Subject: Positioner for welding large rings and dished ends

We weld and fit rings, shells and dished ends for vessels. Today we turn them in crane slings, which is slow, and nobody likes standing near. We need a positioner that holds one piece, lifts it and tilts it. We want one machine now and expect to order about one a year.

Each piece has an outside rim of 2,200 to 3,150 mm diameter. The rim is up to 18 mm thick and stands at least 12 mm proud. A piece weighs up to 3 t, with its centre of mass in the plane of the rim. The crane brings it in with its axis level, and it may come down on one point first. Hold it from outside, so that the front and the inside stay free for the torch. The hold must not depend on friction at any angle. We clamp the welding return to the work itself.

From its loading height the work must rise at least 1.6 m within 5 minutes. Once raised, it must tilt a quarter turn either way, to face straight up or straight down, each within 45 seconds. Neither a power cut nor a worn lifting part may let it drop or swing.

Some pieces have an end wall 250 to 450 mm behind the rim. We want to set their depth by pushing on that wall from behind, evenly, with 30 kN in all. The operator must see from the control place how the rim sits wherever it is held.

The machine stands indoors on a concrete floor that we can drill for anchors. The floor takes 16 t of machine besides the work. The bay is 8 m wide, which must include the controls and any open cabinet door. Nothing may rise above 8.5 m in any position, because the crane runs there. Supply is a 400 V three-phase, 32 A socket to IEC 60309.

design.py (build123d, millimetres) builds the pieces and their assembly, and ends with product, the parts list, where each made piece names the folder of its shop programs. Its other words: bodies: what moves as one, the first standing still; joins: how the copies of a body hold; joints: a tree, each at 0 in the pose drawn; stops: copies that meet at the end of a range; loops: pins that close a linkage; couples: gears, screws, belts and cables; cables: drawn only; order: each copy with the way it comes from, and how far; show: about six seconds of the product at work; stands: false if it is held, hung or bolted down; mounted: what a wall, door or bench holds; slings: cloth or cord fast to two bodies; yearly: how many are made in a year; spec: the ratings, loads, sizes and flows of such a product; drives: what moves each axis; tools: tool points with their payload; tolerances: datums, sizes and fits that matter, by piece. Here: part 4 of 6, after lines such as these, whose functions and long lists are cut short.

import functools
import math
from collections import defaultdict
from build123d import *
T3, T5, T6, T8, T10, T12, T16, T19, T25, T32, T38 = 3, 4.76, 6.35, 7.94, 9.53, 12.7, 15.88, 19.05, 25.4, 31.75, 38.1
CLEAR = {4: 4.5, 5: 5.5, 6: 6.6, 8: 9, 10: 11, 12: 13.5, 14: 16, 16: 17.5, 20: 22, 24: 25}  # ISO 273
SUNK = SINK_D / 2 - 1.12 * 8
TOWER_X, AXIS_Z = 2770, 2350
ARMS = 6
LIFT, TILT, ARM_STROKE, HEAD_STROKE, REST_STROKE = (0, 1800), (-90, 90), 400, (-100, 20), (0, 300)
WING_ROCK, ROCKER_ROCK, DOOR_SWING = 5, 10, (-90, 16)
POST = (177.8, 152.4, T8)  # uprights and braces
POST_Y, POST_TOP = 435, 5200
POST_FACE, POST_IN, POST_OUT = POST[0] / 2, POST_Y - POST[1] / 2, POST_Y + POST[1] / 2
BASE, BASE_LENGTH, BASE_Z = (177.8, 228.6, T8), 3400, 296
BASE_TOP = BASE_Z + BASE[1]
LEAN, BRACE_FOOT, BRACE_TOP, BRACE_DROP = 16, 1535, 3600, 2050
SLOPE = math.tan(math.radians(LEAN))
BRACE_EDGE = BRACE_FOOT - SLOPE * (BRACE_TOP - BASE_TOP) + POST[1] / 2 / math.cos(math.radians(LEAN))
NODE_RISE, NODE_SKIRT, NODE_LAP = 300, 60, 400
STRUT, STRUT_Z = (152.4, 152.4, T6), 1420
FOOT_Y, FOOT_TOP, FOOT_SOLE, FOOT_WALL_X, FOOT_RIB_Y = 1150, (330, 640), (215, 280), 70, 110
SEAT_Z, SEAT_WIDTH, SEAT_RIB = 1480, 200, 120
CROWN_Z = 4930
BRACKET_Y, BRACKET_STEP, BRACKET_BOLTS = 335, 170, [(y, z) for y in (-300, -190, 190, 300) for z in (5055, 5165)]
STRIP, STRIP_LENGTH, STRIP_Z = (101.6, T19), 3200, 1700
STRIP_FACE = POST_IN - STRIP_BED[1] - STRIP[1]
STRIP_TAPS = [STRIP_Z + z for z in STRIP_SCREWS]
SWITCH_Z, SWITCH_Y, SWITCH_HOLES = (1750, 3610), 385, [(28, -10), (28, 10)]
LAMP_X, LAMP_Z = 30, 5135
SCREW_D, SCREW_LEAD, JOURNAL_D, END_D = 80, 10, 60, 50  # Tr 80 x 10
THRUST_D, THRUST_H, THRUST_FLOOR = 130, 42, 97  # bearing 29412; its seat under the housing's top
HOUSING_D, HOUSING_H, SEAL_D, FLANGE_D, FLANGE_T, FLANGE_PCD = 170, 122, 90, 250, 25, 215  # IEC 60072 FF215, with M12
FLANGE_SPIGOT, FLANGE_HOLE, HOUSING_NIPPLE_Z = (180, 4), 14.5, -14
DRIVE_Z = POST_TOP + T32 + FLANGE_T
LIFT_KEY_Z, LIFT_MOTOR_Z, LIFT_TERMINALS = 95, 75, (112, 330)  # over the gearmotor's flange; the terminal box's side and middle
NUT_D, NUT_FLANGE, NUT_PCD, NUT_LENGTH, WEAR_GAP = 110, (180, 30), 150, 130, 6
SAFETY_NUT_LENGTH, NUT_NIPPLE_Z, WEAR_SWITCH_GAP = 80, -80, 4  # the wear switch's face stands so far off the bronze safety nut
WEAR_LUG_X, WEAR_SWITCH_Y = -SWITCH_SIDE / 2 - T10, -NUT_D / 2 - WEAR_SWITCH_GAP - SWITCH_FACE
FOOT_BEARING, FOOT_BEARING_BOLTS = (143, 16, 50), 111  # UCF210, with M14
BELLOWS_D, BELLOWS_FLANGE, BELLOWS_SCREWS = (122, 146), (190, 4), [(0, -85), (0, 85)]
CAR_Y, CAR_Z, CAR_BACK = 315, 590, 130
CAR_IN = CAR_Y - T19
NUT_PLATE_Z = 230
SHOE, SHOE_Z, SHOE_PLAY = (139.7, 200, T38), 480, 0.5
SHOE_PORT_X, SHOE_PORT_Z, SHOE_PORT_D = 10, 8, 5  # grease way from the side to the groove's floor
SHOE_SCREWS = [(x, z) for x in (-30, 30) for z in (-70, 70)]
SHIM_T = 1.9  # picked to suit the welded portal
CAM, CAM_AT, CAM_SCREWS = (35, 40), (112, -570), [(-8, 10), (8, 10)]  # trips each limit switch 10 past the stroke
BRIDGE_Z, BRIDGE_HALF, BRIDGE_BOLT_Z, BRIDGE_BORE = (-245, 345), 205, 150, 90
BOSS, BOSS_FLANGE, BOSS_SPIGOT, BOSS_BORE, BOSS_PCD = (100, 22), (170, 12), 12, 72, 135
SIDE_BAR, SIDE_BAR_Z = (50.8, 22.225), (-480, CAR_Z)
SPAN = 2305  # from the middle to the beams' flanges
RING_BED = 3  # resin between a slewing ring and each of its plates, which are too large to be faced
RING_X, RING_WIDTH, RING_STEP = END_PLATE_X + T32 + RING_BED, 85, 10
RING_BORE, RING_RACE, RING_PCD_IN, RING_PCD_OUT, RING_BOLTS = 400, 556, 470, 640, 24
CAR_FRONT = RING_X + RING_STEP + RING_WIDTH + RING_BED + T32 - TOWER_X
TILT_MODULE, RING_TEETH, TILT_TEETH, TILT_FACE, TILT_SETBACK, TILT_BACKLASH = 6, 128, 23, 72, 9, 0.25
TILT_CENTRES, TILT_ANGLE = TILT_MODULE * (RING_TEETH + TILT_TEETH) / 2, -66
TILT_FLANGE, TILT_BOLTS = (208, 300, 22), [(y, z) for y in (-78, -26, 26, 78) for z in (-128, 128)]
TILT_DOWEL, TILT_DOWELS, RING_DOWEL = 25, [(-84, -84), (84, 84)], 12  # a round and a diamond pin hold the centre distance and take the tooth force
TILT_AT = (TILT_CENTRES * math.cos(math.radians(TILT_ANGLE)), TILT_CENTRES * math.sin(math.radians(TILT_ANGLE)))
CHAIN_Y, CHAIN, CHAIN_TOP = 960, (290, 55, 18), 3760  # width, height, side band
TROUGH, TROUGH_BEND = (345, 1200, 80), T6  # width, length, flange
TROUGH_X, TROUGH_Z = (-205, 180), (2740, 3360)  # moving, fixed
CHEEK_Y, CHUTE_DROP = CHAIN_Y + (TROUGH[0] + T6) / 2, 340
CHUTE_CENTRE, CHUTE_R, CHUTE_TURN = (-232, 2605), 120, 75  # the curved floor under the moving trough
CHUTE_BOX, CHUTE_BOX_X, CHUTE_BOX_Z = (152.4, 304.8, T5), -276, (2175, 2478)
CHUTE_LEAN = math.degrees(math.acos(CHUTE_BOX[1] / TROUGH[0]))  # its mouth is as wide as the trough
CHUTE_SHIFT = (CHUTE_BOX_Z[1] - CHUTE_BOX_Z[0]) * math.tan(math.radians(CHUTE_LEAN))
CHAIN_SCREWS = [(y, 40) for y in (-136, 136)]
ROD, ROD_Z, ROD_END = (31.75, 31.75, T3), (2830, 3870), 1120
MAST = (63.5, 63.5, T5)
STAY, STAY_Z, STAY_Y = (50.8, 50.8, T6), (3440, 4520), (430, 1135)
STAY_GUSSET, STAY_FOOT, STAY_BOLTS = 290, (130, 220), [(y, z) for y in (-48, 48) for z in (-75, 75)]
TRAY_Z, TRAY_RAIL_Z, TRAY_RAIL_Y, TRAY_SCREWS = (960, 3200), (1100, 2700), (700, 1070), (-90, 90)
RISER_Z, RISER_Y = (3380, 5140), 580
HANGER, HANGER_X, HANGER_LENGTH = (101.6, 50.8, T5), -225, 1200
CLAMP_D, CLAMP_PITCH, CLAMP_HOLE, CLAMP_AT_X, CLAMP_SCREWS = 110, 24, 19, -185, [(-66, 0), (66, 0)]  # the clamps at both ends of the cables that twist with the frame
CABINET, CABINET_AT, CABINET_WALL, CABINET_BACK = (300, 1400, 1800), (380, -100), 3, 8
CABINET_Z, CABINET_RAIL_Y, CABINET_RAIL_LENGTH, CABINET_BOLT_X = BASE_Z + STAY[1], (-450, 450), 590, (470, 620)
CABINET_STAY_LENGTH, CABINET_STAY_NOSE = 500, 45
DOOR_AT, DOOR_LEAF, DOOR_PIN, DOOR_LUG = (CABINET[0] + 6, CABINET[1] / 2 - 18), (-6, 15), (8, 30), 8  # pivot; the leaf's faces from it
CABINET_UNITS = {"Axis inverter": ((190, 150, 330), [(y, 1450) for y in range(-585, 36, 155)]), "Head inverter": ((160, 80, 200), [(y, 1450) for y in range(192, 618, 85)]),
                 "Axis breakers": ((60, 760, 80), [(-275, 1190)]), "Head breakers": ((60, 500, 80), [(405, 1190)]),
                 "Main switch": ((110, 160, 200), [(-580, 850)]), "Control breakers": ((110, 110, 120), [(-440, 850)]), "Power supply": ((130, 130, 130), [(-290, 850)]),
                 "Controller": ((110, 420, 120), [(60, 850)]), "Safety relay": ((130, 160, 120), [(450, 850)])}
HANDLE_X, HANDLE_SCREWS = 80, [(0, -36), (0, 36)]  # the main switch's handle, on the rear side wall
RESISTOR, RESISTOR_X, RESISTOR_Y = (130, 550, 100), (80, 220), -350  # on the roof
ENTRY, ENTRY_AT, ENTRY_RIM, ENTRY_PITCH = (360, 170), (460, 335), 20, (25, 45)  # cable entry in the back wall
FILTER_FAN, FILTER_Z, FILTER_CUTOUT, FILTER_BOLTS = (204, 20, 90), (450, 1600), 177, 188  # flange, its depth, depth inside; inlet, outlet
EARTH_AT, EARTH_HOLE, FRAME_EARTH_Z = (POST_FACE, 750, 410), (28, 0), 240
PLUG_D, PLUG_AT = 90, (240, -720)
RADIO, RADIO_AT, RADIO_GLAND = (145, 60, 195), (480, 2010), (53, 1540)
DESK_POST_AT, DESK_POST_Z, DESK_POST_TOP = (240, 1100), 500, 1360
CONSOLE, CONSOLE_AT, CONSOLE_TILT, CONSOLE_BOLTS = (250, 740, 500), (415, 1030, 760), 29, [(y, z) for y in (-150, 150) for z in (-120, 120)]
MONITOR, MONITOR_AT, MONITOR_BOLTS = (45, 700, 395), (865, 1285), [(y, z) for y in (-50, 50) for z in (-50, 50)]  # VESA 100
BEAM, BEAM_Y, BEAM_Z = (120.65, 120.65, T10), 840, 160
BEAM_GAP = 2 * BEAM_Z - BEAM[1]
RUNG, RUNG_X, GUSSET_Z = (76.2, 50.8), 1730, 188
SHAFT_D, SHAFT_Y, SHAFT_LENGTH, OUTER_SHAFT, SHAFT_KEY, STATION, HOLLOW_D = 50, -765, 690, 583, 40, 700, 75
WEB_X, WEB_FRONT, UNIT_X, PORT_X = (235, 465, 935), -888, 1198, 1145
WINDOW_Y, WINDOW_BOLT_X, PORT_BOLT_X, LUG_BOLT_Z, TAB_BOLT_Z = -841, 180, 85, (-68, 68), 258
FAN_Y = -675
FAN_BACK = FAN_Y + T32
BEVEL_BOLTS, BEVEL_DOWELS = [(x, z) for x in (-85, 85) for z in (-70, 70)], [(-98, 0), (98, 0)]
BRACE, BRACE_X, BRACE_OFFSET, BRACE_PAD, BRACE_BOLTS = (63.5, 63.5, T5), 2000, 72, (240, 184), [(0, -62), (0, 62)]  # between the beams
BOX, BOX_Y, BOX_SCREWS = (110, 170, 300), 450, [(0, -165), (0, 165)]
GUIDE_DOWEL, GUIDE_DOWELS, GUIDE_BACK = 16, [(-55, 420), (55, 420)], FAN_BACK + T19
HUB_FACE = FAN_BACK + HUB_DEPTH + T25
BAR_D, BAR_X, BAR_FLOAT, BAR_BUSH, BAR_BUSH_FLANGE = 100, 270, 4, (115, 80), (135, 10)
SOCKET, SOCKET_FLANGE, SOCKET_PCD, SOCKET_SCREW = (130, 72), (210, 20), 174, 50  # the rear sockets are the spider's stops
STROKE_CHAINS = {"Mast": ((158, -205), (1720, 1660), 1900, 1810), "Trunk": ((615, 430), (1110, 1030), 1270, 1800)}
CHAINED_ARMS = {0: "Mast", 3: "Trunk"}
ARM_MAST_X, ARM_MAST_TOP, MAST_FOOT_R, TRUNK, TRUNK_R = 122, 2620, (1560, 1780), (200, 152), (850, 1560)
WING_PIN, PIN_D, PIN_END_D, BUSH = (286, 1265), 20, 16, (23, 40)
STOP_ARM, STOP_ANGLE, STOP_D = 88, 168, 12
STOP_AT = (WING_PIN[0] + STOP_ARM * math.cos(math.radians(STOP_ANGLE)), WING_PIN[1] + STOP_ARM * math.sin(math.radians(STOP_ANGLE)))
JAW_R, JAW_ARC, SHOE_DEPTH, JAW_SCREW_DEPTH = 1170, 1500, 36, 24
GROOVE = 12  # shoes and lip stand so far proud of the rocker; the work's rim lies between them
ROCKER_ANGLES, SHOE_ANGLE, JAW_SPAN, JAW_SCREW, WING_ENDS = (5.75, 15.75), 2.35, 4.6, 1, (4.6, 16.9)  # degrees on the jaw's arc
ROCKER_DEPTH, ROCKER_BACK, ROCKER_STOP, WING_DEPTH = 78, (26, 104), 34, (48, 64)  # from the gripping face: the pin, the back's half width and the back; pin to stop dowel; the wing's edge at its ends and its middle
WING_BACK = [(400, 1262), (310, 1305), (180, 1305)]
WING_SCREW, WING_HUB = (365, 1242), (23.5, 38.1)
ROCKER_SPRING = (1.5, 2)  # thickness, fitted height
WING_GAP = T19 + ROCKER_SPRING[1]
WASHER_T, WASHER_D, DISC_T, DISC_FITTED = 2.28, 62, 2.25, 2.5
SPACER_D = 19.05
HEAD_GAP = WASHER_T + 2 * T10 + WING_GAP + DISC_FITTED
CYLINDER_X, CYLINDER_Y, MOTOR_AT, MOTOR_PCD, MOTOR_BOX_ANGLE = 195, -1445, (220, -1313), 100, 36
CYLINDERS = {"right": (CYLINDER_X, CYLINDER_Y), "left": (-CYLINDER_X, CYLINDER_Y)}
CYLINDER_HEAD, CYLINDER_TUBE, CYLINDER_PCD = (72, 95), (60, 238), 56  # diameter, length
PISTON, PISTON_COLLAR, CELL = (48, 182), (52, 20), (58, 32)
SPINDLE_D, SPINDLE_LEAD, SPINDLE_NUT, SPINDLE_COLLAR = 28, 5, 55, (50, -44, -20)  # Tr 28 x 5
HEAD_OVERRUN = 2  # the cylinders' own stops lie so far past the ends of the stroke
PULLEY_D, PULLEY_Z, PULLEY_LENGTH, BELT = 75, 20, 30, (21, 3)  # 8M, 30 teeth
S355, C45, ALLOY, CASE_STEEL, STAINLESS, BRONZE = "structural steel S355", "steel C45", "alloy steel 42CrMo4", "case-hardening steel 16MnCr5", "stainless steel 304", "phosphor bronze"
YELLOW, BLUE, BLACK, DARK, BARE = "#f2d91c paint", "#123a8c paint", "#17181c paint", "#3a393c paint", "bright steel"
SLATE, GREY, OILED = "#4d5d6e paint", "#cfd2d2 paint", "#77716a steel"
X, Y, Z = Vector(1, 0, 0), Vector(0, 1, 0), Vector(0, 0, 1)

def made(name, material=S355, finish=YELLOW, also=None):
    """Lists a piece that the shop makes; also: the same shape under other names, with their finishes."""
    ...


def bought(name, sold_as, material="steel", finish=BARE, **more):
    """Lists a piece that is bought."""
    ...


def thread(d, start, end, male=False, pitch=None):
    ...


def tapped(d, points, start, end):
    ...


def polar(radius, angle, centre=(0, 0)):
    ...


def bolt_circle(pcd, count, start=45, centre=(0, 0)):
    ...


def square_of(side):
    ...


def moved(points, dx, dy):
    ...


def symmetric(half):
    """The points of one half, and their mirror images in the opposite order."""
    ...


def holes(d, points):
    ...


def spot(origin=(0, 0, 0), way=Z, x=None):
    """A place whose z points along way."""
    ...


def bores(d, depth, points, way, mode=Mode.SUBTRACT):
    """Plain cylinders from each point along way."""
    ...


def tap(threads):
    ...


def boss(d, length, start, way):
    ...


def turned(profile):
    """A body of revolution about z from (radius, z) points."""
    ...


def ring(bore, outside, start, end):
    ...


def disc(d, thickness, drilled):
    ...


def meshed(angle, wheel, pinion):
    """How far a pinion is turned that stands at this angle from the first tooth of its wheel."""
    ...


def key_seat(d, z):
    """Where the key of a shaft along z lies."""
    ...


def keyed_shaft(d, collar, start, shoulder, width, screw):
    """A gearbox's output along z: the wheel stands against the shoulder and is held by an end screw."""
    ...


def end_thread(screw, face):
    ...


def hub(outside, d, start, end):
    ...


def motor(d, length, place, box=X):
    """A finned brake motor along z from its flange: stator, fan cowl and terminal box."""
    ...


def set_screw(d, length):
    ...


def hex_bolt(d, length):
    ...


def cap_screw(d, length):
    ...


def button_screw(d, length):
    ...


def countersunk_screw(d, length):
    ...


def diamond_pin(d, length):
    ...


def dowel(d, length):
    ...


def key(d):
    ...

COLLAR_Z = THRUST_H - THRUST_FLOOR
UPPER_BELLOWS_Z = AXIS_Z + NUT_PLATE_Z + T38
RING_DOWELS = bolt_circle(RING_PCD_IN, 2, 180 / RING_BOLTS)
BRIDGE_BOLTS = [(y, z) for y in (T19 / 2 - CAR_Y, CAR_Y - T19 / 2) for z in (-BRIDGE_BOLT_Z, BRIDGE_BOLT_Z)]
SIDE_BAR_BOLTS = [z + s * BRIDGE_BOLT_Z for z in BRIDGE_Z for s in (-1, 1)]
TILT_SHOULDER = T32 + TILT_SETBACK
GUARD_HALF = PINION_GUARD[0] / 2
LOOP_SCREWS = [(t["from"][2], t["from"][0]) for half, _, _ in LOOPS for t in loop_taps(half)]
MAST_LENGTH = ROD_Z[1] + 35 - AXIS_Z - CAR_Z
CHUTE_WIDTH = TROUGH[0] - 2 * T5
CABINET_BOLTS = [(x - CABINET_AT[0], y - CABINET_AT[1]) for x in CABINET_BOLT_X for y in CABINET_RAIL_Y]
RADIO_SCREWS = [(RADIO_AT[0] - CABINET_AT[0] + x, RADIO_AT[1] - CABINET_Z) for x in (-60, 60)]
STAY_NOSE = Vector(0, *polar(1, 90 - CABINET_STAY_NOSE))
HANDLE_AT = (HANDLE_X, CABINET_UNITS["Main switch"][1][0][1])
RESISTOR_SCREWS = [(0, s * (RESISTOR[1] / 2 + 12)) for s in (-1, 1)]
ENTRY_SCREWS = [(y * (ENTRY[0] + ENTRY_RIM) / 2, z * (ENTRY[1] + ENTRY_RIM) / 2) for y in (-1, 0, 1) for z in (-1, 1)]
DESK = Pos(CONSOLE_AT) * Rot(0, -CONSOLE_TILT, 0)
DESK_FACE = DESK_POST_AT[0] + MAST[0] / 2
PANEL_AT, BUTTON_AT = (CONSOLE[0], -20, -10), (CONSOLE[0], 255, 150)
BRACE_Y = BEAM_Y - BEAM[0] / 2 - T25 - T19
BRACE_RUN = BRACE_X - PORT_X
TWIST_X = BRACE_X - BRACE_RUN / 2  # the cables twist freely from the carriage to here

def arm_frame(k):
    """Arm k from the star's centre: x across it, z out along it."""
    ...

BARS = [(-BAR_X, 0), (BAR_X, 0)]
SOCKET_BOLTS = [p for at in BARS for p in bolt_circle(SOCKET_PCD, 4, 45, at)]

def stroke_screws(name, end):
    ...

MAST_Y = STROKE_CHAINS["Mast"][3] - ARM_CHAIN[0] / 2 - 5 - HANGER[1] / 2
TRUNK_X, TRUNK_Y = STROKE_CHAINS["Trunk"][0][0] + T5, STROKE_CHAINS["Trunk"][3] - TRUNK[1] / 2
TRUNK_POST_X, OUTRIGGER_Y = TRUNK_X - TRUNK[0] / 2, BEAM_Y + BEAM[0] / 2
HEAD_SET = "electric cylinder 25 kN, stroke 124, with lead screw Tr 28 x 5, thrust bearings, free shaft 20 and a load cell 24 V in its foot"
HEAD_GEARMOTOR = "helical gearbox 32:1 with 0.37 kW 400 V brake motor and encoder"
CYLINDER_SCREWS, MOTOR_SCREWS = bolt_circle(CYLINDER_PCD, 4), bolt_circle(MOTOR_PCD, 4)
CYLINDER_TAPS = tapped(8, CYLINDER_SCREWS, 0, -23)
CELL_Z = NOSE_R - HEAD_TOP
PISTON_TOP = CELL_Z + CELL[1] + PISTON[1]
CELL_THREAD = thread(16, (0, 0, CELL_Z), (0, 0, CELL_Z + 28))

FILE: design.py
@bought("Head cylinder", HEAD_SET, "aluminium", BLACK, grams=2200, threads=CYLINDER_TAPS)
def make_head_cylinder():
    (head, neck), (outside, length), (collar, low, high) = CYLINDER_HEAD, CYLINDER_TUBE, SPINDLE_COLLAR
    top, bottom = PISTON_TOP - HEAD_STROKE[0] + HEAD_OVERRUN, PISTON_TOP - PISTON_COLLAR[1] - HEAD_STROKE[1] - HEAD_OVERRUN
    with BuildPart() as case:
        add(turned([(0, 0), (head / 2, 0), (head / 2, -neck), (outside / 2, -neck - 12), (outside / 2, -length), (0, -length)]))
        for d, start, end in ((SPINDLE_D, 0, -length), (collar, high + 0.1, low - 0.1), (PISTON_COLLAR[0], top, bottom), (PISTON[0], top, -length)):
            bores(d + 0.2, start - end, [(0, 0, start)], -Z)
        tap(CYLINDER_TAPS)
    return case.part


@bought("Spindle", HEAD_SET, threads=[*end_thread(8, PULLEY_Z + PULLEY_LENGTH), thread(SPINDLE_D, (0, 0, 2 - CYLINDER_TUBE[1]), (0, 0, SPINDLE_COLLAR[1] - 12), True, SPINDLE_LEAD)])
def make_spindle():
    (collar, low, high), tip = SPINDLE_COLLAR, 2 - CYLINDER_TUBE[1]
    with BuildPart() as spindle:
        add(keyed_shaft(20, SPINDLE_D, tip, PULLEY_Z, PULLEY_LENGTH, 8))
        boss(collar, high - low, (0, 0, low), Z)
    return spindle.part


@bought("Cylinder rod", HEAD_SET, finish="chrome", threads=[thread(SPINDLE_D, (0, 0, PISTON_TOP - SPINDLE_NUT), (0, 0, PISTON_TOP), False, SPINDLE_LEAD)])
def make_cylinder_rod():  # with its nut
    with BuildPart() as rod:
        add(ring(SPINDLE_D + 8, PISTON[0], PISTON_TOP - PISTON[1], PISTON_TOP))
        add(ring(SPINDLE_D, PISTON[0], PISTON_TOP - SPINDLE_NUT, PISTON_TOP))
        add(ring(SPINDLE_D, PISTON_COLLAR[0], PISTON_TOP - PISTON_COLLAR[1], PISTON_TOP))
    return rod.part


@bought("Load cell", HEAD_SET, "stainless steel", "stainless steel", threads=[CELL_THREAD])
def make_load_cell():  # it measures the jaw's force
    with BuildPart() as cell:
        boss(*CELL, (0, 0, CELL_Z), Z)
        tap([CELL_THREAD])
    return cell.part


MOTOR_TAPS = tapped(8, MOTOR_SCREWS, 0, -16)


@bought("Head gearmotor", HEAD_GEARMOTOR, "aluminium", SLATE, grams=13500, threads=MOTOR_TAPS)
def make_head_gearmotor():
    with BuildPart() as case:
        add(turned([(0, 0), (62, 0), (62, -22), (70, -30), (70, -85), (56, -105), (56, -120), (0, -120)]))
        add(motor(135, 235, spot((0, 0, -120), -Z), Vector(polar(1, MOTOR_BOX_ANGLE))))
        bores(25.2, 60.1, [(0, 0, 0)], -Z)
        tap(MOTOR_TAPS)
    return case.part


@bought("Head motor shaft", HEAD_GEARMOTOR, threads=end_thread(8, PULLEY_Z + PULLEY_LENGTH))
def make_head_motor_shaft():
    return keyed_shaft(20, 25, -60, PULLEY_Z, PULLEY_LENGTH, 8)


@bought("Pulley", "steel timing pulley 8M, 30 teeth, for belt 21 wide, bore 20 with keyway")
def make_pulley():
    radius = PULLEY_D / 2
    with BuildPart() as pulley:
        add(turned([(0, 0), (radius + 4, 0), (radius + 4, 2), (radius, 2), (radius, PULLEY_LENGTH - 2), (radius + 4, PULLEY_LENGTH - 2), (radius + 4, PULLEY_LENGTH), (0, PULLEY_LENGTH)]))
        add(hub(PULLEY_D + 10, 20, 0, PULLEY_LENGTH), mode=Mode.INTERSECT)
    return pulley.part


@bought("Belt", "polyurethane timing belt with carbon cords 1200-8M-21", "TPU", "black rubber")
def make_belt():  # round both cylinders' pulleys and the motor's; good for about 120 N m, where the gearmotor gives 77, and 115 at its peak
    width, thick = BELT
    centres = Wire.make_polygon([*reversed(CYLINDERS.values()), MOTOR_AT])
    with BuildPart() as belt:
        with BuildSketch(Plane.XY.offset(PULLEY_Z + (PULLEY_LENGTH - width) / 2)):
            add(Face(centres.offset_2d(PULLEY_D / 2 + thick)))
            add(Face(centres.offset_2d(PULLEY_D / 2)), mode=Mode.SUBTRACT)
        extrude(amount=width)
    return belt.part


# ---------------------------------------------------------------- jaw
def on_jaw(depth, angle):
    """A point so far behind the gripping face, at an angle from the middle of the jaw."""
    return polar(JAW_ARC + depth, 90 - angle, (0, JAW_R - JAW_ARC))


def jaw_arc(depth, start, end):
    return Edge.make_three_point_arc(*(on_jaw(depth, angle) for angle in (start, (start + end) / 2, end)))


def jaw_edge(depth, start, end, back, middle=None, radius=6):
    """An outline whose one side follows the jaw's arc, or arches away from it."""
    arc = Edge.make_three_point_arc(on_jaw(depth, start), on_jaw(middle or depth, (start + end) / 2), on_jaw(depth, end))
    face = Face(Wire([arc, *Wire.make_polygon([on_jaw(depth, end), *back, on_jaw(depth, start)], close=False).edges()]))
    add(face.fillet_2d(radius, face.vertices()))


def jaw_band(start, end):
    """The outline of shoes and lip, between two arcs."""
    ends = [Edge.make_line(on_jaw(0, angle), on_jaw(SHOE_DEPTH, angle)) for angle in (start, end)]
    face = Face(Wire([jaw_arc(0, start, end), ends[1], jaw_arc(SHOE_DEPTH, end, start), ends[0]]))
    face = face if face.normal_at().Z > 0 else -face
    add(face.fillet_2d(3, face.vertices()))


def round_jaw(angle):
    """From the middle of the jaw along its arc."""
    return Pos(0, JAW_R - JAW_ARC) * Rot(0, 0, -angle) * Pos(0, JAW_ARC - JAW_R)


# A rocker is drawn at the middle of the jaw
ROCKER_HALF, ROCKER_PIN = SHOE_ANGLE + JAW_SPAN / 2, (0, JAW_R + ROCKER_DEPTH)
ROCKER_DOWEL = (ROCKER_STOP, ROCKER_PIN[1])  # the outer rocker is turned over, so that both dowels lie under the wing
ROCKER_WINDOW = round(STOP_D + 4 * ROCKER_STOP * math.sin(math.radians(ROCKER_ROCK / 2)))
JAW_SCREWS = [on_jaw(JAW_SCREW_DEPTH, shoe * SHOE_ANGLE + side * JAW_SCREW) for shoe in (-1, 1) for side in (-1, 1)]


@made("Wing", STAINLESS, "stainless steel")
def make_wing():  # two of them carry a pair of rockers between them
    (inner, outer), (ends, middle), back = WING_ENDS, WING_DEPTH, ROCKER_DEPTH + 22
    with BuildPart() as wing:
        with BuildSketch():
            jaw_edge(ends, inner, outer, [on_jaw(back, outer), *WING_BACK, on_jaw(back, inner)], middle, 22)
            holes(BUSH[0], [WING_PIN])
            holes(STOP_D, [STOP_AT])
            holes(CLEAR[8], [WING_SCREW])
            for d, (x, r) in ((PIN_END_D, ROCKER_PIN), (ROCKER_WINDOW, ROCKER_DOWEL)):
                holes(d, [(round_jaw(angle) * Pos(way * x, r)).position for angle, way in zip(ROCKER_ANGLES, (1, -1))])
        extrude(amount=T10)
    return wing.part


@made("Wing hub", STAINLESS, "stainless steel")
def make_wing_hub():
    return ring(*WING_HUB, 0, WING_GAP)


@made("Wing spacer", STAINLESS, "stainless steel")
def make_wing_spacer():
    return ring(CLEAR[8], SPACER_D, 0, WING_GAP)


@made("Rocker", STAINLESS, "stainless steel")
def make_rocker():
    back = symmetric([on_jaw(SHOE_DEPTH + 8, ROCKER_HALF), (ROCKER_BACK[0], JAW_R + ROCKER_BACK[1])])
    with BuildPart() as rocker:
        with BuildSketch():
            jaw_edge(GROOVE, -ROCKER_HALF, ROCKER_HALF, back)
            holes(BUSH[0], [ROCKER_PIN])
            holes(STOP_D, [ROCKER_DOWEL])
            holes(CLEAR[8], JAW_SCREWS)
        extrude(amount=T19)
    return rocker.part


@made("Jaw shoe", STAINLESS, "stainless steel")
def make_jaw_shoe():
    half = JAW_SPAN / 2
    with BuildPart() as shoe:
        with BuildSketch():
            jaw_band(-half, half)
            holes(CLEAR[8], [on_jaw(JAW_SCREW_DEPTH, side * JAW_SCREW) for side in (-1, 1)])
        extrude(amount=T10)
    return shoe.part


@made("Jaw lip", STAINLESS, "stainless steel")
def make_jaw_lip():  # the groove's rear wall; the shoes' screws go into it
    with BuildPart() as lip:
        with BuildSketch():
            jaw_band(-ROCKER_HALF, ROCKER_HALF)
            holes(8, JAW_SCREWS)
        extrude(amount=T10)
    return lip.part


def shoulder_pin(span, length, fit):
    """A pin between two plates, with a thinner end in each."""
    body, end = PIN_D / 2 - 0.02, (PIN_END_D + fit) / 2
    return turned([(0, -length), (end - 0.5, -length), (end, 0.5 - length), (end, 0), (body, 0), (body, span), (end, span), (end, span + length - 0.5), (end - 0.5, span + length), (0, span + length)])


@made("Wing pin", STAINLESS, "stainless steel")
def make_wing_pin():
    return shoulder_pin(HEAD_GAP, T12, -0.04)


@made("Rocker pin", STAINLESS, "stainless steel")
def make_rocker_pin():  # pressed into both wings
    return shoulder_pin(WING_GAP, T10 + 1, 0.04)


ROCKER_BUSH_BORE = 20  # shaft diameter
ROCKER_BUSH_OD = 23  # housing bore
ROCKER_BUSH_L = 15  # length
ROCKER_BUSH_WALL = 1.5  # wall thickness
ROCKER_BUSH_CH = 1  # length of the 20 degree lead-in outside


@bought("Rocker bush", "wrapped composite bush 20 x 23 x 15", "mild steel strip with sintered bronze and PTFE lining", "tin-plated steel", grams=11.4)
def make_rocker_bush():
    lead = ROCKER_BUSH_CH * math.tan(math.radians(20))
    with BuildPart() as bush:
        Cylinder(ROCKER_BUSH_OD / 2, ROCKER_BUSH_L, align=(Align.CENTER, Align.CENTER, Align.MIN))
        chamfer(bush.edges().filter_by(GeomType.CIRCLE), ROCKER_BUSH_CH, lead, reference=bush.faces().filter_by(GeomType.CYLINDER)[0])
        Cylinder(ROCKER_BUSH_BORE / 2, 3 * ROCKER_BUSH_L, mode=Mode.SUBTRACT)
        chamfer(bush.edges().filter_by(GeomType.CIRCLE).filter_by(lambda e: abs(e.radius - ROCKER_BUSH_BORE / 2) < 0.01), 0.2 * ROCKER_BUSH_WALL)
        with Locations((0, -ROCKER_BUSH_OD / 2, 0)):
            Box(0.1 + 0.008 * ROCKER_BUSH_OD, ROCKER_BUSH_OD, 3 * ROCKER_BUSH_L, mode=Mode.SUBTRACT)  # the joint
    return bush.part


@bought("Rocker spring", "disc spring DIN 2093 B 40, 40 x 20.4 x 1.5, 2.65 high when free, 2100 N as fitted", "spring steel 51CrV4", "blackened steel")
def make_rocker_spring():
    return disc_spring(*ROCKER_SPRING)


def disc_spring(thickness, fitted):
    return turned([(10.2, fitted - thickness), (20, 0), (20, thickness), (10.2, fitted)])


@bought("Wing bush", "wrapped composite bush 20 x 23 x 40")
def make_wing_bush():
    return ring(PIN_D, BUSH[0], 0, BUSH[1])


@made("Thrust washer", BRONZE, "bronze")
def make_thrust_washer():
    return disc(WASHER_D, WASHER_T, {PIN_D + 0.5: [(0, 0)]})


@made("Thrust ring", BRONZE, "bronze")
def make_thrust_ring():  # round the disc spring; it keeps the wing from cocking
    return disc(WASHER_D, WASHER_T, {41: [(0, 0)]})


@bought("Disc spring", "disc spring DIN 2093 A 40, 40 x 20.4 x 2.25, 3.15 high when free, 6300 N as fitted", "spring steel 51CrV4", "blackened steel")
def make_disc_spring():  # pressed from 3.15 to its fitted height
    return disc_spring(DISC_T, DISC_FITTED)


# ================================================================ putting it together
PLACES, BODIES, JOINS, JOINTS, CLOSURES, COUPLES, DRIVES, STOPS, SLINGS = defaultdict(list), defaultdict(list, towers=[]), [], [], [], [], [], [], []
HERE, HALVES = Location(), (Location(), Rot(0, 0, 180))


def numbers(vector):
    return [round(value, 6) + 0.0 for value in vector]


class Bench:
    """Where pieces are put together: its frame, the body that they become part of, and the steps taken so far.
    A move is a vector in that frame, from a piece's place outward."""

    def __init__(self, frame=HERE, body="towers", steps=None):
        self.frame, self.body, self.steps = frame, body, [] if steps is None else steps

    def at(self, place=HERE, body=None):
        return Bench(self.frame * place, body or self.body, self.steps)

    def aside(self, place=HERE, body=None):
        return Bench(self.frame * place, body or self.body)

    def point(self, *xyz):
        return numbers((self.frame * Pos(*xyz)).position)

    def way(self, vector):
        return (self.frame * Pos(vector)).position - self.frame.position

    def copy(self, name, place=HERE, body=None):
        PLACES[name].append(self.frame * place)
        BODIES[body or self.body].append(f"{name}-{len(PLACES[name])}")
        return BODIES[body or self.body][-1]

    def step(self, copies, *moves, **how):
        ways = [self.way(move) for move in moves]
        if len(ways) == 1:
            how |= {"from": numbers(ways[0].normalized()), "travel": round(ways[0].length, 1)}
        elif ways:
            how["path"] = [numbers(way) for way in ways]
        self.steps.append({"put": copies, **how})
        return copies

    def put(self, name, place=HERE, *moves, body=None):
        return self.step([self.copy(name, place, body)], *moves)[0]

    def join(self, how, name, place, move, *others):
        copy = self.put(name, place, move)
        JOINS.extend([copy, other, how] for other in others)
        return copy

    def weld(self, name, place, move, *others):
        return self.join("weld", name, place, move, *others)

    def fit(self, group, *moves):
        """Brings in what was built aside."""
        name = f"{group.body}: {group.steps[0]['put'][0].lstrip('@').split(': ')[-1]} unit"
        self.steps.append({"group": name, "steps": group.steps})
        self.step([f"@{name}"], *moves)

    def screws(self, name, face, points, then=None, draw=None, apart=None, **how):
        """Screws or nuts on a face whose z points out of the work. Where there is little room they come
        in sideways first: all along one move (then), each half from its own side (apart), or both."""
        seat, size = self.at(face), name.split()[-1].split("x")
        out = (draw or int(size[-1] if size[1:] else 25) + 5) * Z
        sides = {1: points}
        if apart:
            middle = sum(Vector(p).dot(apart) for p in points) / len(points)
            sides = {s: [p for p in points if s * (Vector(p).dot(apart) - middle) > 0] for s in (1, -1)}
        for s, some in sides.items():
            seat.step([seat.copy(name, Pos(*p)) for p in some], out, *([s * apart] if apart else []), *([then] if then else []), **how)

    def pour(self, name, *places):
        """Resin that is cast in the gap behind a piece once that is lined up."""
        return self.step([self.copy(name, place) for place in places], in_place="poured")

    def dowels(self, d, length, face, points, holder):
        """Dowels that are pressed into the holder along -z, down to the face."""
        for p in points:
            self.at(face).join("press", dowel(d, length), Pos(*p), (length + 5) * Z, holder)

    def locators(self, d, length, face, points, holder):
        """A round and a diamond pin, for a bought unit that comes with its holes. The diamond is clocked, then bonded with retaining compound."""
        first, second = map(Vector, points)
        line = second - first
        self.dowels(d, length, face, [first], holder)
        self.at(face).join("glue", diamond_pin(d, length), spot(second, Z, line.normalized()), (length + 5) * Z, holder)

    def nipple(self, at, way):
        self.put("Grease nipple", spot(at, way), 12 * way)

    def joint(self, name, kind, on, axis, at=(0, 0, 0), moves=None, **more):
        JOINTS.append({"name": name, "type": kind, "on": on, "moves": moves or name, "at": self.point(*at), "axis": numbers(self.way(axis)), **more})

    def loop(self, bodies, axis, at, **more):
        CLOSURES.append({"between": list(bodies), "at": self.point(*at), "axis": numbers(self.way(axis)), **more})

    def wheel(self, name, d, shoulder, width, screw):
        """Key, wheel, end washer and screw on a shaft along z; a splined shaft has no d. The screw goes in with thread locker."""
        if d:
            self.put(key(d), key_seat(d, shoulder + width / 2), 6 * X, width * Z)
        wheel = self.put(name, Pos(0, 0, shoulder), (width + 5 if d else 400) * Z)
        self.put("Small end washer" if screw == 8 else "Large end washer", Pos(0, 0, shoulder + width), 10 * Z)
        self.screws(hex_bolt(screw, 20 if screw == 8 else 30), Pos(0, 0, shoulder + width + T5), [(0, 0)])
        return wheel


def couple(follows, drive, ratio, *between, **more):
    COUPLES.append({"follows": follows, "drive": drive, **({"ratio": ratio} if ratio else {}), "between": list(between), **more})


def drive(joint, by, rated, peak, speed):
    DRIVES.append({"joint": joint, "by": by, "rated": rated, "peak": peak, "speed": speed, "brake": True})


def across(x, way=X):
    """For an outline in y and z."""
    return spot((x, 0, 0), way, Y if way.X > 0 else -Y)


def facing(y, way=-Y):
    """For an outline in x and z."""
    return spot((0, y, 0), way, X if way.Y < 0 else -X)


def under(z):
    return spot((0, 0, z), -Z)


# ---------------------------------------------------------------- towers
BASE_MID = BASE_Z + BASE[1] / 2

def weld_tower(bench, front):
    """The portal with its base; front is the side of y that faces the operator."""
    beam = bench.put("Base beam", spot((0, BASE_LENGTH / 2, BASE_MID), -Y))
    uprights, braces = {}, {}
    for side, half in zip((1, -1), map(bench.at, HALVES)):
        half.weld("Beam cap", spot((0, BASE_LENGTH / 2, BASE_MID), Y), 30 * Y, beam)
        upright = uprights[side] = half.weld("Upright", Pos(0, POST_Y, BASE_TOP), 50 * Z, beam)
        half.weld("Upright cap", Pos(0, POST_Y, POST_TOP), 30 * Z, upright)
        half.weld("Heel gusset", across(-T12 / 2) * Pos(POST_OUT, BASE_TOP), 200 * X, upright, beam)
        feet = [Pos(0, BRACE_FOOT - SLOPE * drop, BASE_TOP) * Rot(LEAN, 0, 0) for drop in (BRACE_DROP, 0)]
        braces[side] = [half.weld(name, foot, 250 * X, beam) for name, foot in zip(("Short brace", "Long brace"), feet)]
        rise = (STRUT_Z - BASE_TOP) / math.cos(math.radians(LEAN)) - POST[1] / 2 * SLOPE
        half.weld("Strut", feet[0] * spot((0, POST[1] / 2, rise), Y), 250 * X, *braces[side])
        for brace, z in zip(braces[side], (BRACE_TOP - BRACE_DROP, BRACE_TOP)):
            gussets = [half.weld("Node gusset", across(x) * Pos(0, z), 30 * way, upright, brace) for x, way in ((POST_FACE, X), (-POST_FACE - T10, -X))]
            half.weld("Node cover", spot((0, BRACE_EDGE, z), Vector(0, -NODE_RISE, POST_OUT - BRACE_EDGE)), 200 * Y, *gussets)
        foot = half.at(Pos(0, FOOT_Y, 0))
        top = foot.weld("Foot plate", Pos(0, 0, BASE_Z - T19), -30 * Z, beam)
        walls = []
        for quarter in map(foot.at, HALVES):
            walls.append(quarter.weld("Foot wall", across(FOOT_WALL_X) * Pos(0, T19), -300 * Z, top))
            for y in (-FOOT_RIB_Y, FOOT_RIB_Y + T12):
                quarter.weld("Foot rib", facing(y) * Pos(FOOT_WALL_X + T12, T19), 150 * X, walls[-1], top)
                quarter.weld("Beam rib", facing(y) * Pos(POST_FACE, BASE_Z), 150 * X, beam, top)
        foot.weld("Sole", HERE, -30 * Z, *walls)
    posts = list(uprights.values())
    bench.weld("Earth lug", Pos(EARTH_AT), 30 * X, beam)
    bench.screws(hex_bolt(8, 12), Pos(EARTH_AT) * Pos(0, 0, T12), [EARTH_HOLE])
    bench.weld("Apron", across(-POST_FACE - T12), -30 * X, beam, *posts)
    seat = bench.weld("Seat plate", Pos(0, 0, SEAT_Z), 250 * X, *posts)
    for half in map(bench.at, HALVES):
        half.weld("Seat rib", across(POST_FACE - T12) * Pos(0, SEAT_Z), 100 * X, seat)
    crown = bench.weld("Crown plate", Pos(0, 0, CROWN_Z), 250 * X, *posts)
    for half in map(bench.at, HALVES):
        half.weld("Portal plate", across(POST_FACE), 30 * X, crown, *posts)

    stays = []
    for z in STAY_Z:
        stub = bench.weld("Stay stub", spot((POST_FACE, front * (STAY_Y[0] + STAY[0] / 2), z), X), 30 * X, uprights[front])
        stays.append(bench.weld("Trough stay", spot((TROUGH_X[1] + STAY[0] / 2, front * STAY_Y[0], z), front * Y), 30 * X, stub))
    bench.weld("Stay gusset", spot((POST_FACE, front * (STAY_Y[0] + STAY[0]), STAY_Z[1] + 12), front * Z, X), 30 * Z, stub, stays[1])
    trough = bench.weld("Trough", across(TROUGH_X[1], -X) * Pos(-front * CHAIN_Y, TROUGH_Z[1]), 500 * front * Y, *stays)
    cheek = bench.weld("Trough cheek", facing(front * CHEEK_Y + T6 / 2) * Pos(TROUGH_X[1], TROUGH_Z[1]), 30 * front * Y, trough)
    bench.weld("Chute back", across(TROUGH_X[1] - TROUGH[2] - T6) * Pos(front * CHAIN_Y, TROUGH_Z[1]), 60 * X, cheek)
    fit_tray(bench, "Riser tray", TROUGH_X[1] + STAY[0], front * RISER_Y, STAY_Z, (0,))
    for z in SWITCH_Z:
        fit_switch(bench.at(spot((POST_FACE, front * (SWITCH_Y + T10), z), -front * Y)), "Limit switch", uprights[front])
    return beam, uprights[front], braces[front]


def fit_tray(bench, name, x, y, rails, screws):
    bench.put(name, Pos(x, y, 0), 40 * X)
    bench.screws(button_screw(6, 12), across(x + 4), [(y + dy, z) for dy in screws for z in rails])


def fit_switch(lug, name, upright):
    lug.weld("Switch lug", HERE, 30 * X, upright)
    lug.put(name, Pos(0, 0, T10), 30 * Z)
    lug.screws(cap_screw(5, 50), Pos(0, 0, T10 + 40), SWITCH_HOLES)


def fit_clamp(seat, move, holder):
    seat.weld("Clamp plate", HERE, move, holder)
    seat.put("Cable clamp", HERE, 30 * Z)
    seat.screws(cap_screw(6, 20), Pos(0, 0, T10 + 12), CLAMP_SCREWS)


WEAR_SWITCH_Z = NUT_PLATE_Z - NUT_LENGTH - WEAR_GAP / 2 - SAFETY_NUT_LENGTH


def weld_carriage(bench, front):
    ring_plate = bench.put("Ring plate", across(CAR_FRONT - T32))
    sides = {side: bench.weld("Carriage side", facing(y), 30 * X, ring_plate) for side, y in ((1, CAR_Y), (-1, -CAR_IN))}
    floor, _, roof = (bench.weld(name, Pos(0, 0, z), 500 * X, ring_plate, *sides.values())
                      for name, z in (("Carriage floor", -CAR_Z), ("Nut plate", NUT_PLATE_Z), ("Carriage roof", CAR_Z - T12)))
    outward = Vector(0, *polar(1, TILT_ANGLE))
    bench.weld("Pinion guard", spot((CAR_FRONT - T32) * X + (TILT_CENTRES + GUARD_HALF) * outward, -outward, outward.cross(-X)), -30 * X, ring_plate)
    bench.weld("Wear lug", across(WEAR_LUG_X) * Pos(WEAR_SWITCH_Y, WEAR_SWITCH_Z), 30 * Y, sides[-1])
    fit_clamp(bench.at(Pos(CLAMP_AT_X, 0, 0) * facing(front * CAR_Y, front * Y)), 30 * Z, sides[front])
    x = TROUGH_X[0] - ROD[0] / 2
    mast = bench.weld("Trough mast", Pos(x, front * (CAR_Y - MAST[0] / 2), CAR_Z), 30 * Z, roof)
    bench.weld("Tube cap", Pos(x, front * (CAR_Y - MAST[0] / 2), CAR_Z + MAST_LENGTH), 30 * Z, mast)
    rods = [bench.weld("Trough rod", spot((x, front * CAR_Y, z - AXIS_Z), front * Y), 30 * front * Y, holder) for z, holder in zip(ROD_Z, (sides[front], mast))]
    trough = bench.weld("Trough", across(TROUGH_X[0]) * Pos(front * CHAIN_Y, TROUGH_Z[0] - AXIS_Z), 30 * X, *rods)
    chute = bench.at(Pos(0, front * CHAIN_Y, -AXIS_Z))
    cheeks = [chute.weld("Chute cheek", facing(y), -30 * Z, trough) for y in (TROUGH[0] / 2, -CHUTE_WIDTH / 2)]
    chute.weld("Chute floor", spot((CHUTE_CENTRE[0], -CHUTE_WIDTH / 2, CHUTE_CENTRE[1]), Y), 150 * X, *cheeks)
    chute.weld("Chute box", Pos(CHUTE_BOX_X, -front * CHUTE_SHIFT, CHUTE_BOX_Z[0]) * HALVES[front < 0] * Rot(-CHUTE_LEAN, 0, 0), -30 * Z, *cheeks)
    bench.locators(TILT_DOWEL, 50, across(CAR_FRONT - 30), moved(TILT_DOWELS, *TILT_AT), ring_plate)
    bench.dowels(RING_DOWEL, 40, across(CAR_FRONT - T32 + 20, -X), [(-y, z) for y, z in RING_DOWELS], ring_plate)
    return floor


def fit_lift(tower, hand, front):
    """Bellows, nuts, screw, bearings and gearmotor of one tower."""
    carriage, screw_body, lift = f"{hand} carriage", f"{hand} screw", "lift" if hand == "right" else "left lift"
    nut_plate = tower.at(Pos(0, 0, AXIS_Z + NUT_PLATE_Z), carriage)
    load_nut, safety_nut = nut_plate.step([nut_plate.copy("Load nut"), nut_plate.copy("Safety nut", Pos(0, 0, -NUT_LENGTH - WEAR_GAP))], -60 * Z, 400 * X)
    nut_plate.screws(hex_bolt(16, 60), under(-NUT_FLANGE[1]), bolt_circle(NUT_PCD, 4), then=400 * X, draw=260)
    nut_plate.nipple((NUT_D / 2, 0, NUT_NIPPLE_Z), X)
    wear = tower.at(Pos(0, 0, AXIS_Z) * across(WEAR_LUG_X + T10) * Pos(WEAR_SWITCH_Y, WEAR_SWITCH_Z), carriage)
    wear.put("Limit switch", HERE, 300 * Z)
    wear.screws(cap_screw(5, 50), Pos(0, 0, 40), SWITCH_HOLES)
    for name, ends, bodies in (("Lower bellows", (SEAT_Z + T25, AXIS_Z - CAR_Z), ("towers", carriage)), ("Upper bellows", (UPPER_BELLOWS_Z, CROWN_Z), (carriage, "towers"))):
        SLINGS.append([tower.put(name, Pos(0, 0, ends[0]), 400 * X), "towers", carriage])
        for body, face in zip(bodies, (Pos(0, 0, ends[0] + BELLOWS_FLANGE[1]), under(ends[1] - BELLOWS_FLANGE[1]))):
            tower.at(body=body).screws(button_screw(6, 16), face, BELLOWS_SCREWS)
    top = tower.at(Pos(0, 0, DRIVE_Z))
    screw = top.put("Lift screw", HERE, (DRIVE_Z - SEAT_Z + 100) * Z, body=screw_body)
    foot = tower.at(under(SEAT_Z))
    foot.step([foot.copy("Foot bearing"), foot.copy("Foot bearing ring", body=screw_body)], 150 * Z)
    foot.screws(hex_bolt(14, 35), Pos(0, 0, FOOT_BEARING[1]), square_of(FOOT_BEARING_BOLTS), then=400 * X, draw=160)

    bracket = tower.aside()
    lid = bracket.put("Bracket top", Pos(0, 0, POST_TOP))
    for half in map(bracket.at, HALVES):
        half.weld("Bracket cheek", across(POST_FACE + T19), 30 * X, lid)
    tower.fit(bracket, 500 * Z)
    for half in map(tower.at, HALVES):
        half.screws(hex_bolt(16, 30), across(POST_FACE + T19 + T12), BRACKET_BOLTS)
    housing = top.aside()
    housing.join("press", "Shaft seal", Pos(0, 0, -HOUSING_H), -20 * Z, housing.put("Thrust housing"))
    housing.nipple((FLANGE_D / 2, 0, HOUSING_NIPPLE_Z), X)
    top.fit(housing, 320 * Z)
    top.step([top.copy("Thrust bearing seat", Pos(0, 0, -THRUST_FLOOR)), top.copy("Thrust bearing cone", Pos(0, 0, -THRUST_FLOOR), screw_body)], 300 * Z)
    top.put("Lock nut", Pos(0, 0, COLLAR_Z), 250 * Z, body=screw_body)
    top.put(key(END_D), key_seat(END_D, LIFT_KEY_Z), 15 * X, body=screw_body)
    gearmotor = top.step([top.copy("Lift gearmotor", HALVES[front > 0]), top.copy("Lift output sleeve", body=screw_body)], 200 * Z)
    top.screws(hex_bolt(12, 60), Pos(0, 0, 16), bolt_circle(FLANGE_PCD, 4))

    tower.joint(lift, "slide", "towers", Z, (0, 0, AXIS_Z), carriage, range=LIFT)
    top.joint(screw_body, "hinge", "towers", Z)
    for runs_on in (load_nut, safety_nut):
        couple(screw_body, lift, -360 / SCREW_LEAD, screw, runs_on, unit=True)
    drive(lift, gearmotor, 100000, 150000, 8.3)  # 3 kW through a gearbox of 94% and a screw of 30%; each screw carries half of 131 kN


def fit_controls(tower):
    """Cabinet, console and monitor on the left tower."""
    cabinet = tower.aside(Pos(*CABINET_AT, CABINET_Z))
    case = cabinet.put("Cabinet")
    for name, side in (("front door", 1), ("rear door", -1)):  # the doors are hung on the bare case; an anvil beside the open door backs each lug
        hinge = cabinet.at(spot((DOOR_AT[0], side * DOOR_AT[1], CABINET[2] / 2), side * Z))
        hinge.put("Cabinet door", HERE, 100 * X, body=name)
        for way in (Z, -Z):
            hinge.join("press", "Door pin", spot(CABINET[2] / 2 * way, -way), 45 * way, case)
        hinge.joint(name, "hinge", "towers", Z, range=DOOR_SWING, holds_by="hand")
    for name, (size, where) in CABINET_UNITS.items():
        cabinet.step([cabinet.copy(name, Pos(CABINET_BACK, y, z)) for y, z in where], 320 * X)
        cabinet.screws(cap_screw(6, 12), across(CABINET_BACK + 4), [(y, z + s * (size[2] / 2 + 10)) for y, z in where for s in (-1, 1)])
    cabinet.put("Radio receiver", Pos(RADIO_AT[0] - CABINET_AT[0], CABINET[1] / 2, RADIO_AT[1] - CABINET_Z), 30 * Y)
    cabinet.screws(cap_screw(5, 12), facing(CABINET[1] / 2 + 6, Y), [(-x, z) for x, z in RADIO_SCREWS], draw=80)
    fan = cabinet.at(facing(-CABINET[1] / 2) * Pos(CABINET[0] / 2, FILTER_Z[0]))
    fan.put("Filter fan", HERE, 100 * Z)
    fan.screws(cap_screw(5, 25), Pos(0, 0, FILTER_FAN[1]), square_of(FILTER_BOLTS))
    handle = cabinet.at(facing(-CABINET[1] / 2) * Pos(*HANDLE_AT))
    handle.put("Switch handle", HERE, 30 * Z)
    handle.screws(cap_screw(5, 12), Pos(0, 0, 6), HANDLE_SCREWS)
    for x in RESISTOR_X:
        roof = cabinet.at(Pos(x, RESISTOR_Y, CABINET[2]))
        roof.put("Braking resistor", HERE, 30 * Z)
        roof.screws(cap_screw(5, 12), Pos(0, 0, 3), RESISTOR_SCREWS)
    entry = cabinet.at(Pos(0, *ENTRY_AT) * across(0, -X))
    entry.put("Entry plate", HERE, 30 * Z)
    entry.screws(cap_screw(5, 12), Pos(0, 0, T6), ENTRY_SCREWS)
    tower.fit(cabinet, 500 * X)
    tower.put("Mains plug", spot((*PLUG_AT, PLUG_D / 2), -Y), 500 * X)
    tower.screws(hex_bolt(10, 16), Pos(*CABINET_AT, CABINET_Z + CABINET_WALL), CABINET_BOLTS, then=900 * X, draw=80)
    desk = tower.at(DESK)
    desk.step([desk.copy("Console"), desk.copy("Touch panel", Pos(PANEL_AT)), desk.copy("Stop button", spot(BUTTON_AT, X))], 100 * X)
    desk.screws(hex_bolt(8, 16), across(-T6, -X), CONSOLE_BOLTS, apart=250 * X)
    tower.put("Monitor", Pos(DESK_FACE + T10, *MONITOR_AT), 30 * X)
    tower.screws(cap_screw(4, 16), Pos(0, *MONITOR_AT) * across(DESK_FACE, -X), MONITOR_BOLTS)


def build_tower(tower, hand, front):
    welded = tower.aside()
    beam, upright, braces = weld_tower(welded, front)
    if hand == "right":
        fit_switch(welded.at(spot((LAMP_X, front * POST_OUT, LAMP_Z), -X, front * Y)), "Lamp", upright)
    else:
        for z, brace in zip(TRAY_RAIL_Z, braces):
            welded.weld("Tray rail", spot((POST_FACE + ROD[0] / 2, TRAY_RAIL_Y[0], z), Y), 30 * X, brace)
        fit_tray(welded, "Cable tray", POST_FACE + ROD[0], CHAIN_Y, TRAY_RAIL_Z, TRAY_SCREWS)
        for y in CABINET_RAIL_Y:
            welded.weld("Cabinet rail", spot((POST_FACE, y, CABINET_Z - STAY[1] / 2), X), 30 * X, beam)
        root = welded.at(spot((POST_FACE, POST_Y, CABINET_Z + CABINET[2] + MAST[1] / 2), X))
        root.weld("Stay pad", HERE, 30 * Z, upright)
        stay = root.aside(Pos(0, 0, 2 * T12))
        pipe = stay.weld("Cabinet stay", HERE, 30 * Z, stay.put("Stay foot", Pos(0, 0, -T12)))
        stay.weld("Stay cap", spot(CABINET_STAY_LENGTH * Z, STAY_NOSE), 30 * Z, pipe)
        root.fit(stay, 30 * Z)
        root.screws(hex_bolt(10, 25), Pos(0, 0, 2 * T12), STAY_BOLTS)
        stub = welded.weld("Desk arm", spot((POST_FACE, DESK_POST_AT[1], DESK_POST_Z - MAST[1] / 2), X), 200 * X, beam)
        post = welded.weld("Desk post", Pos(*DESK_POST_AT, DESK_POST_Z), 30 * Z, stub)
        welded.weld("Tube cap", spot((DESK_FACE, DESK_POST_AT[1], DESK_POST_Z - MAST[1] / 2), X), 30 * X, stub)
        welded.weld("Tube cap", Pos(*DESK_POST_AT, DESK_POST_TOP), 30 * Z, post)
        wedges = [welded.weld("Desk wedge", facing(DESK_POST_AT[1] + y), 30 * X, post) for y in (T12 - 22, 22)]
        welded.weld("Desk plate", DESK * across(-T6), 30 * X, *wedges)
        welded.weld("Monitor plate", across(DESK_FACE) * Pos(*MONITOR_AT), 30 * X, post)
    for half in map(welded.at, HALVES):
        half.put("Guide strip", Pos(0, STRIP_FACE + STRIP[1] / 2, STRIP_Z), -50 * Y)
        half.pour("Strip bed", facing(POST_IN) * Pos(0, STRIP_Z))
        half.screws(countersunk_screw(8, 35), facing(STRIP_FACE + SUNK), [(0, z) for z in STRIP_TAPS])
    tower.fit(welded, *([6000 * Z] if hand == "left" else []))

    carriage = tower.at(Pos(0, 0, AXIS_Z), f"{hand} carriage")
    for side in (1, -1):
        for name, y in (("Guide shoe", CAR_Y + SHIM_T), ("Shoe shim", CAR_Y)):
            carriage.step([carriage.copy(name, spot((0, side * y, z), side * Y)) for z in (-SHOE_Z, SHOE_Z)], -100 * side * Y)
        carriage.screws("Grease nipple", across(SHOE[0] / 2), [(side * (CAR_Y + SHIM_T + SHOE_PORT_Z), z) for z in (-SHOE_Z, SHOE_Z)], draw=12)
    welded = carriage.aside()
    floor = weld_carriage(welded, front)
    hanger = Pos(HANGER_X, 0, -CAR_Z)
    if hand == "right":
        welded.weld("Loop hanger", hanger * Pos(0, 0, -T12), -30 * Z, floor)
    carriage.fit(welded, -600 * X)
    for half in map(carriage.at, HALVES):
        half.screws(hex_bolt(12, 35), facing(CAR_IN), [p for z in (-SHOE_Z, SHOE_Z) for p in moved(SHOE_SCREWS, 0, z)])
    cam = carriage.at(Pos(CAM_AT[0], 0, CAM_AT[1]) * facing(front * CAR_Y, front * Y))
    cam.put("Switch cam", HERE, -100 * front * X)
    cam.screws(button_screw(6, 30), Pos(0, 0, T19), CAM_SCREWS, then=-100 * front * X, draw=32)
    fit_lift(tower, hand, front)

    pivot = carriage.at(across(RING_X - TOWER_X))
    outer, _ = pivot.step([pivot.copy("Outer ring", body="frame"), pivot.copy("Inner ring")], -100 * Z)
    pivot.pour("Inner ring bed", Pos(0, 0, RING_STEP + RING_WIDTH))
    pivot.screws(cap_screw(20, 110), under(RING_STEP), bolt_circle(RING_PCD_IN, RING_BOLTS, 0), then=1500 * X, draw=140)
    seat, pinion_body = carriage.at(across(CAR_FRONT) * Pos(*TILT_AT)), f"{hand} tilt pinion"
    turn = Rot(0, 0, meshed(TILT_ANGLE, RING_TEETH, TILT_TEETH)) * under(0)
    gearmotor = seat.step([seat.copy("Tilt gearmotor"), seat.copy("Tilt output shaft", turn, pinion_body)], 700 * Z)
    seat.screws(hex_bolt(16, 50), Pos(0, 0, TILT_FLANGE[2]), TILT_BOLTS[::2], draw=600)
    seat.screws(hex_bolt(16, 50), Pos(0, 0, TILT_FLANGE[2]), TILT_BOLTS[1::2], then=500 * X, draw=100)
    pinion = seat.at(turn, pinion_body).wheel("Tilt pinion", None, TILT_SHOULDER, TILT_FACE, 12)
    if hand == "right":
        pivot.joint("tilt", "hinge", carriage.body, Z, moves="frame", range=TILT, after={"lift": 900})  # the controller bars tilting lower down
        drive("tilt", gearmotor, 2 * 29500, 2 * 44000, 3)  # both towers' gearmotors, 5.5 kNm x 128 / 23 x 97% each, listed as one
        for name in ("Inner tilt loop", "Outer tilt loop"):
            carriage.put(name, hanger * Pos(0, 0, -T12) * across(0), -200 * X)
        carriage.screws(hex_bolt(8, 25), hanger, LOOP_SCREWS)
    seat.joint(pinion_body, "hinge", carriage.body, Z)
    couple(pinion_body, "tilt", front * RING_TEETH / TILT_TEETH, pinion, outer)
    for z in BRIDGE_Z:
        bridge = carriage.at(across(CAR_BACK) * Pos(0, z))
        bridge.put("Bridge plate", HERE, 30 * Z)
        bridge.put("Bridge boss", Pos(0, 0, T19), 30 * Z)
        bridge.screws(hex_bolt(10, 30), Pos(0, 0, T19 + BOSS_FLANGE[1]), bolt_circle(BOSS_PCD, 6, 0))
    for y, _ in BRIDGE_BOLTS[::2]:
        carriage.put("Side bar", Pos(CAR_BACK + T19, y, 0), 30 * X)
        carriage.screws(hex_bolt(10, 60), across(CAR_BACK + T19 + SIDE_BAR[1]), [(y, z) for z in SIDE_BAR_BOLTS])
    end = pivot.at(Pos(0, 0, -RING_BED) * HALVES[hand == "left"], "frame")
    end.put("End plate", Pos(0, 0, -T32), -50 * Z)
    end.pour("Outer ring bed", HERE)
    end.screws(hex_bolt(20, 60), under(-T32), bolt_circle(RING_PCD_OUT, RING_BOLTS, 0))
    box = end.at(Pos(BOX_Y, 0) * under(-T32))
    box.put("Distribution box", HERE, 30 * Z)
    box.screws(hex_bolt(8, 20), Pos(0, 0, 4), BOX_SCREWS)
    box.screws(hex_bolt(8, 12), HERE, [(0, front * FRAME_EARTH_Z)])

    chains = facing(front * CHAIN_Y)
    tower.put("Lift chain end", chains, 1400 * Z)
    tower.screws(button_screw(8, 20), across(TROUGH_X[1]), moved(CHAIN_SCREWS, front * CHAIN_Y, TROUGH_Z[1]))
    tower.put("Lift chain", chains, 2000 * Z, body=carriage.body)
    tower.at(body=carriage.body).screws(button_screw(8, 20), across(TROUGH_X[0], -X), moved(CHAIN_SCREWS, -front * CHAIN_Y, TROUGH_Z[0]))


# ---------------------------------------------------------------- beams, line shaft and scissors
def weld_beam(bench, side):
    """A ladder beam, drawn as the front one; side: where its flanges and gussets stand out in y."""
    tubes = [bench.put("Beam tube", spot((-SPAN, -BEAM_Y, -BEAM_Z), X))]
    rungs = [end * x for end in (-1, 1) for x in (RUNG_X, *WEB_X[1:])[:1 if side < 0 else 3]]
    between = [bench.weld("Rung", Pos(x, WEB_FRONT + RUNG[1] / 2, -BEAM_GAP / 2), 30 * Z, *tubes) for x in rungs]
    if side < 0:
        for name, x in zip(("Deep web", "Shallow web", "Shallow web"), WEB_X):
            between += [bench.weld(name, across(end * x - T12 / 2), 30 * Z, *tubes) for end in (-1, 1)]
        between += [bench.weld("Drive web", face, 30 * Z, *tubes) for face, _ in both_faces(UNIT_X - T25, T25)]
        for _, middle, bolt in COVERS:
            between += [bench.weld("Window lug", facing(WINDOW_Y + T12 + T25) * Pos(middle + x, 0), 250 * Z, *tubes) for x in (-bolt, bolt)]
    tubes.append(bench.weld("Beam tube", spot((-SPAN, -BEAM_Y, BEAM_Z), X), 30 * Z, *between))
    for end in (-1, 1):
        flange = bench.weld("Beam flange", spot((end * SPAN, -(1 + side) * BEAM_Y, 0), end * X, side * Y), 30 * end * X, *tubes)
        for level, tube in zip((-1, 1), tubes):
            corner = (end * SPAN, side * BEAM[0] / 2 - BEAM_Y, level * (GUSSET_Z + T12 / 2) + end * side * T12 / 2)
            bench.weld("Beam gusset", spot(corner, -end * side * Z, -end * X), 200 * side * Y, tube, flange)
            if side < 0:
                bench.weld("Beam tab", spot((end * PORT_X, (BEAM[0] + T25) / 2 - BEAM_Y + level * T25 / 2, 0), -level * Y), 30 * Y, tube)
            for x in (PORT_X, BRACE_X) if side > 0 else ():
                bench.weld("Brace pad", facing(-BEAM[0] / 2 - BEAM_Y) * Pos(end * x, level * BEAM_Z), -30 * Y, tube)
    return tubes, [piece for piece in between if piece.startswith("Deep")]


def weld_hub(beam, tubes, webs):
    """Fan plate and hub on the front beam."""
    shelves = [beam.weld("Fan shelf", Pos(0, 0, z - T19 / 2), 30 * Y, tube) for z, tube in zip((-BEAM_Z, BEAM_Z), tubes)]
    fan = beam.weld("Fan plate", facing(FAN_BACK), 30 * Y, *shelves, *webs)
    ribs = [beam.weld("Hub rib", arm_frame(k + 0.5) * across(-T19 / 2) * Pos(FAN_BACK, 0), 30 * Y, fan) for k in range(ARMS)]
    beam.weld("Hub plate", facing(HUB_FACE), 30 * Y, *ribs)
    for k in range(ARMS):
        beam.at(arm_frame(k)).dowels(GUIDE_DOWEL, 40, facing(FAN_BACK - 24, Y), GUIDE_DOWELS, fan)
    beam.locators(12, 28, facing(FAN_Y + 16), BEVEL_DOWELS, fan)


def weld_masts(star, tubes):
    """Cable mast and trunk on the rear beam, each with its chain's fixed end."""
    outriggers = [star.weld("Mast outrigger", facing(OUTRIGGER_Y, Y) * Pos(-ARM_MAST_X, z), 30 * Y, tube) for z, tube in zip((-BEAM_Z, BEAM_Z), tubes)]
    mast = star.weld("Cable mast", Pos(ARM_MAST_X, MAST_Y, -BEAM_Z - MAST[1]), 30 * Y, *outriggers)
    star.weld("Mast foot", across(STROKE_CHAINS["Mast"][0][0]), 30 * Y, mast)
    star.weld("Mast shield", facing(MAST_Y) * Pos(ARM_MAST_X + HANGER[0] / 2, 0), 30 * X, mast)
    below = star.at(arm_frame(3))
    outrigger = below.weld("Trunk outrigger", spot((TRUNK_POST_X, OUTRIGGER_Y, BEAM_Z), Y), 30 * Y, tubes[0])
    post = below.weld("Trunk post", Pos(TRUNK_POST_X, TRUNK_Y - MAST[1] / 2, BEAM_Z - MAST[1]), 30 * Y, outrigger)
    below.weld("Trunk", facing(TRUNK_Y, Y) * Pos(-TRUNK_X, 0), 30 * Y, post)
    for k, name in CHAINED_ARMS.items():
        ((x, _), _, _, y), side = STROKE_CHAINS[name], star.at(arm_frame(k))
        side.put(f"{name} chain end", facing(y), 150 * Y)
        side.screws(cap_screw(6, 20), across(x + T5), stroke_screws(name, 0))


def fit_sockets(face):
    face.step([face.copy("Bar socket", Pos(*at)) for at in BARS], 30 * Z)
    face.screws(hex_bolt(16, 50), Pos(0, 0, SOCKET_FLANGE[1]), SOCKET_BOLTS)


def lock_bars(face):
    """A set screw in each socket; it goes in with thread locker."""
    face.screws(set_screw(10, 20), spot((0, BAR_D / 2 + 20, SOCKET_SCREW), Y), BARS)


def fit_brace(half, level):
    """Post and diagonal between the beams' upper or lower tubes."""
    plane = half.at(Pos(0, 0, level * BEAM_Z))
    brace = plane.aside()
    faces = [spot((PORT_X, -BRACE_Y - T19, 0), Y), *(spot((x, BRACE_Y + T19, 0), -Y) for x in (PORT_X, BRACE_X))]
    front = brace.put("Brace foot", faces[0])
    post = brace.weld("Brace post", spot((PORT_X - BRACE_OFFSET, -BRACE_Y, 0), Y), 30 * Y, front)
    diagonal = brace.weld("Brace diagonal", spot((PORT_X, -BRACE_Y, 0), Vector(BRACE_RUN, 2 * BRACE_Y, 0), -Z), 30 * Y, front)
    for face, member in zip(faces[1:], (post, diagonal)):
        brace.weld("Brace foot", face, 30 * Y, member)
    if half.way(level * Z).Z > 0:
        fit_clamp(brace.at(spot((TWIST_X, 0, -level * BEAM_Z), X, level * Y)), -30 * Y, diagonal)
    plane.fit(brace, 40 * level * Z, 150 * X, 1500 * level * Z)
    for face in faces:
        plane.screws(hex_bolt(20, 40), face * Pos(0, 0, T19), BRACE_BOLTS, draw=700, then=1500 * Y)


COVERS = [*(("Window plate", x, WINDOW_BOLT_X) for x in (-STATION, 0, STATION)), *(("Port plate", x, PORT_BOLT_X) for x in (-PORT_X, PORT_X))]
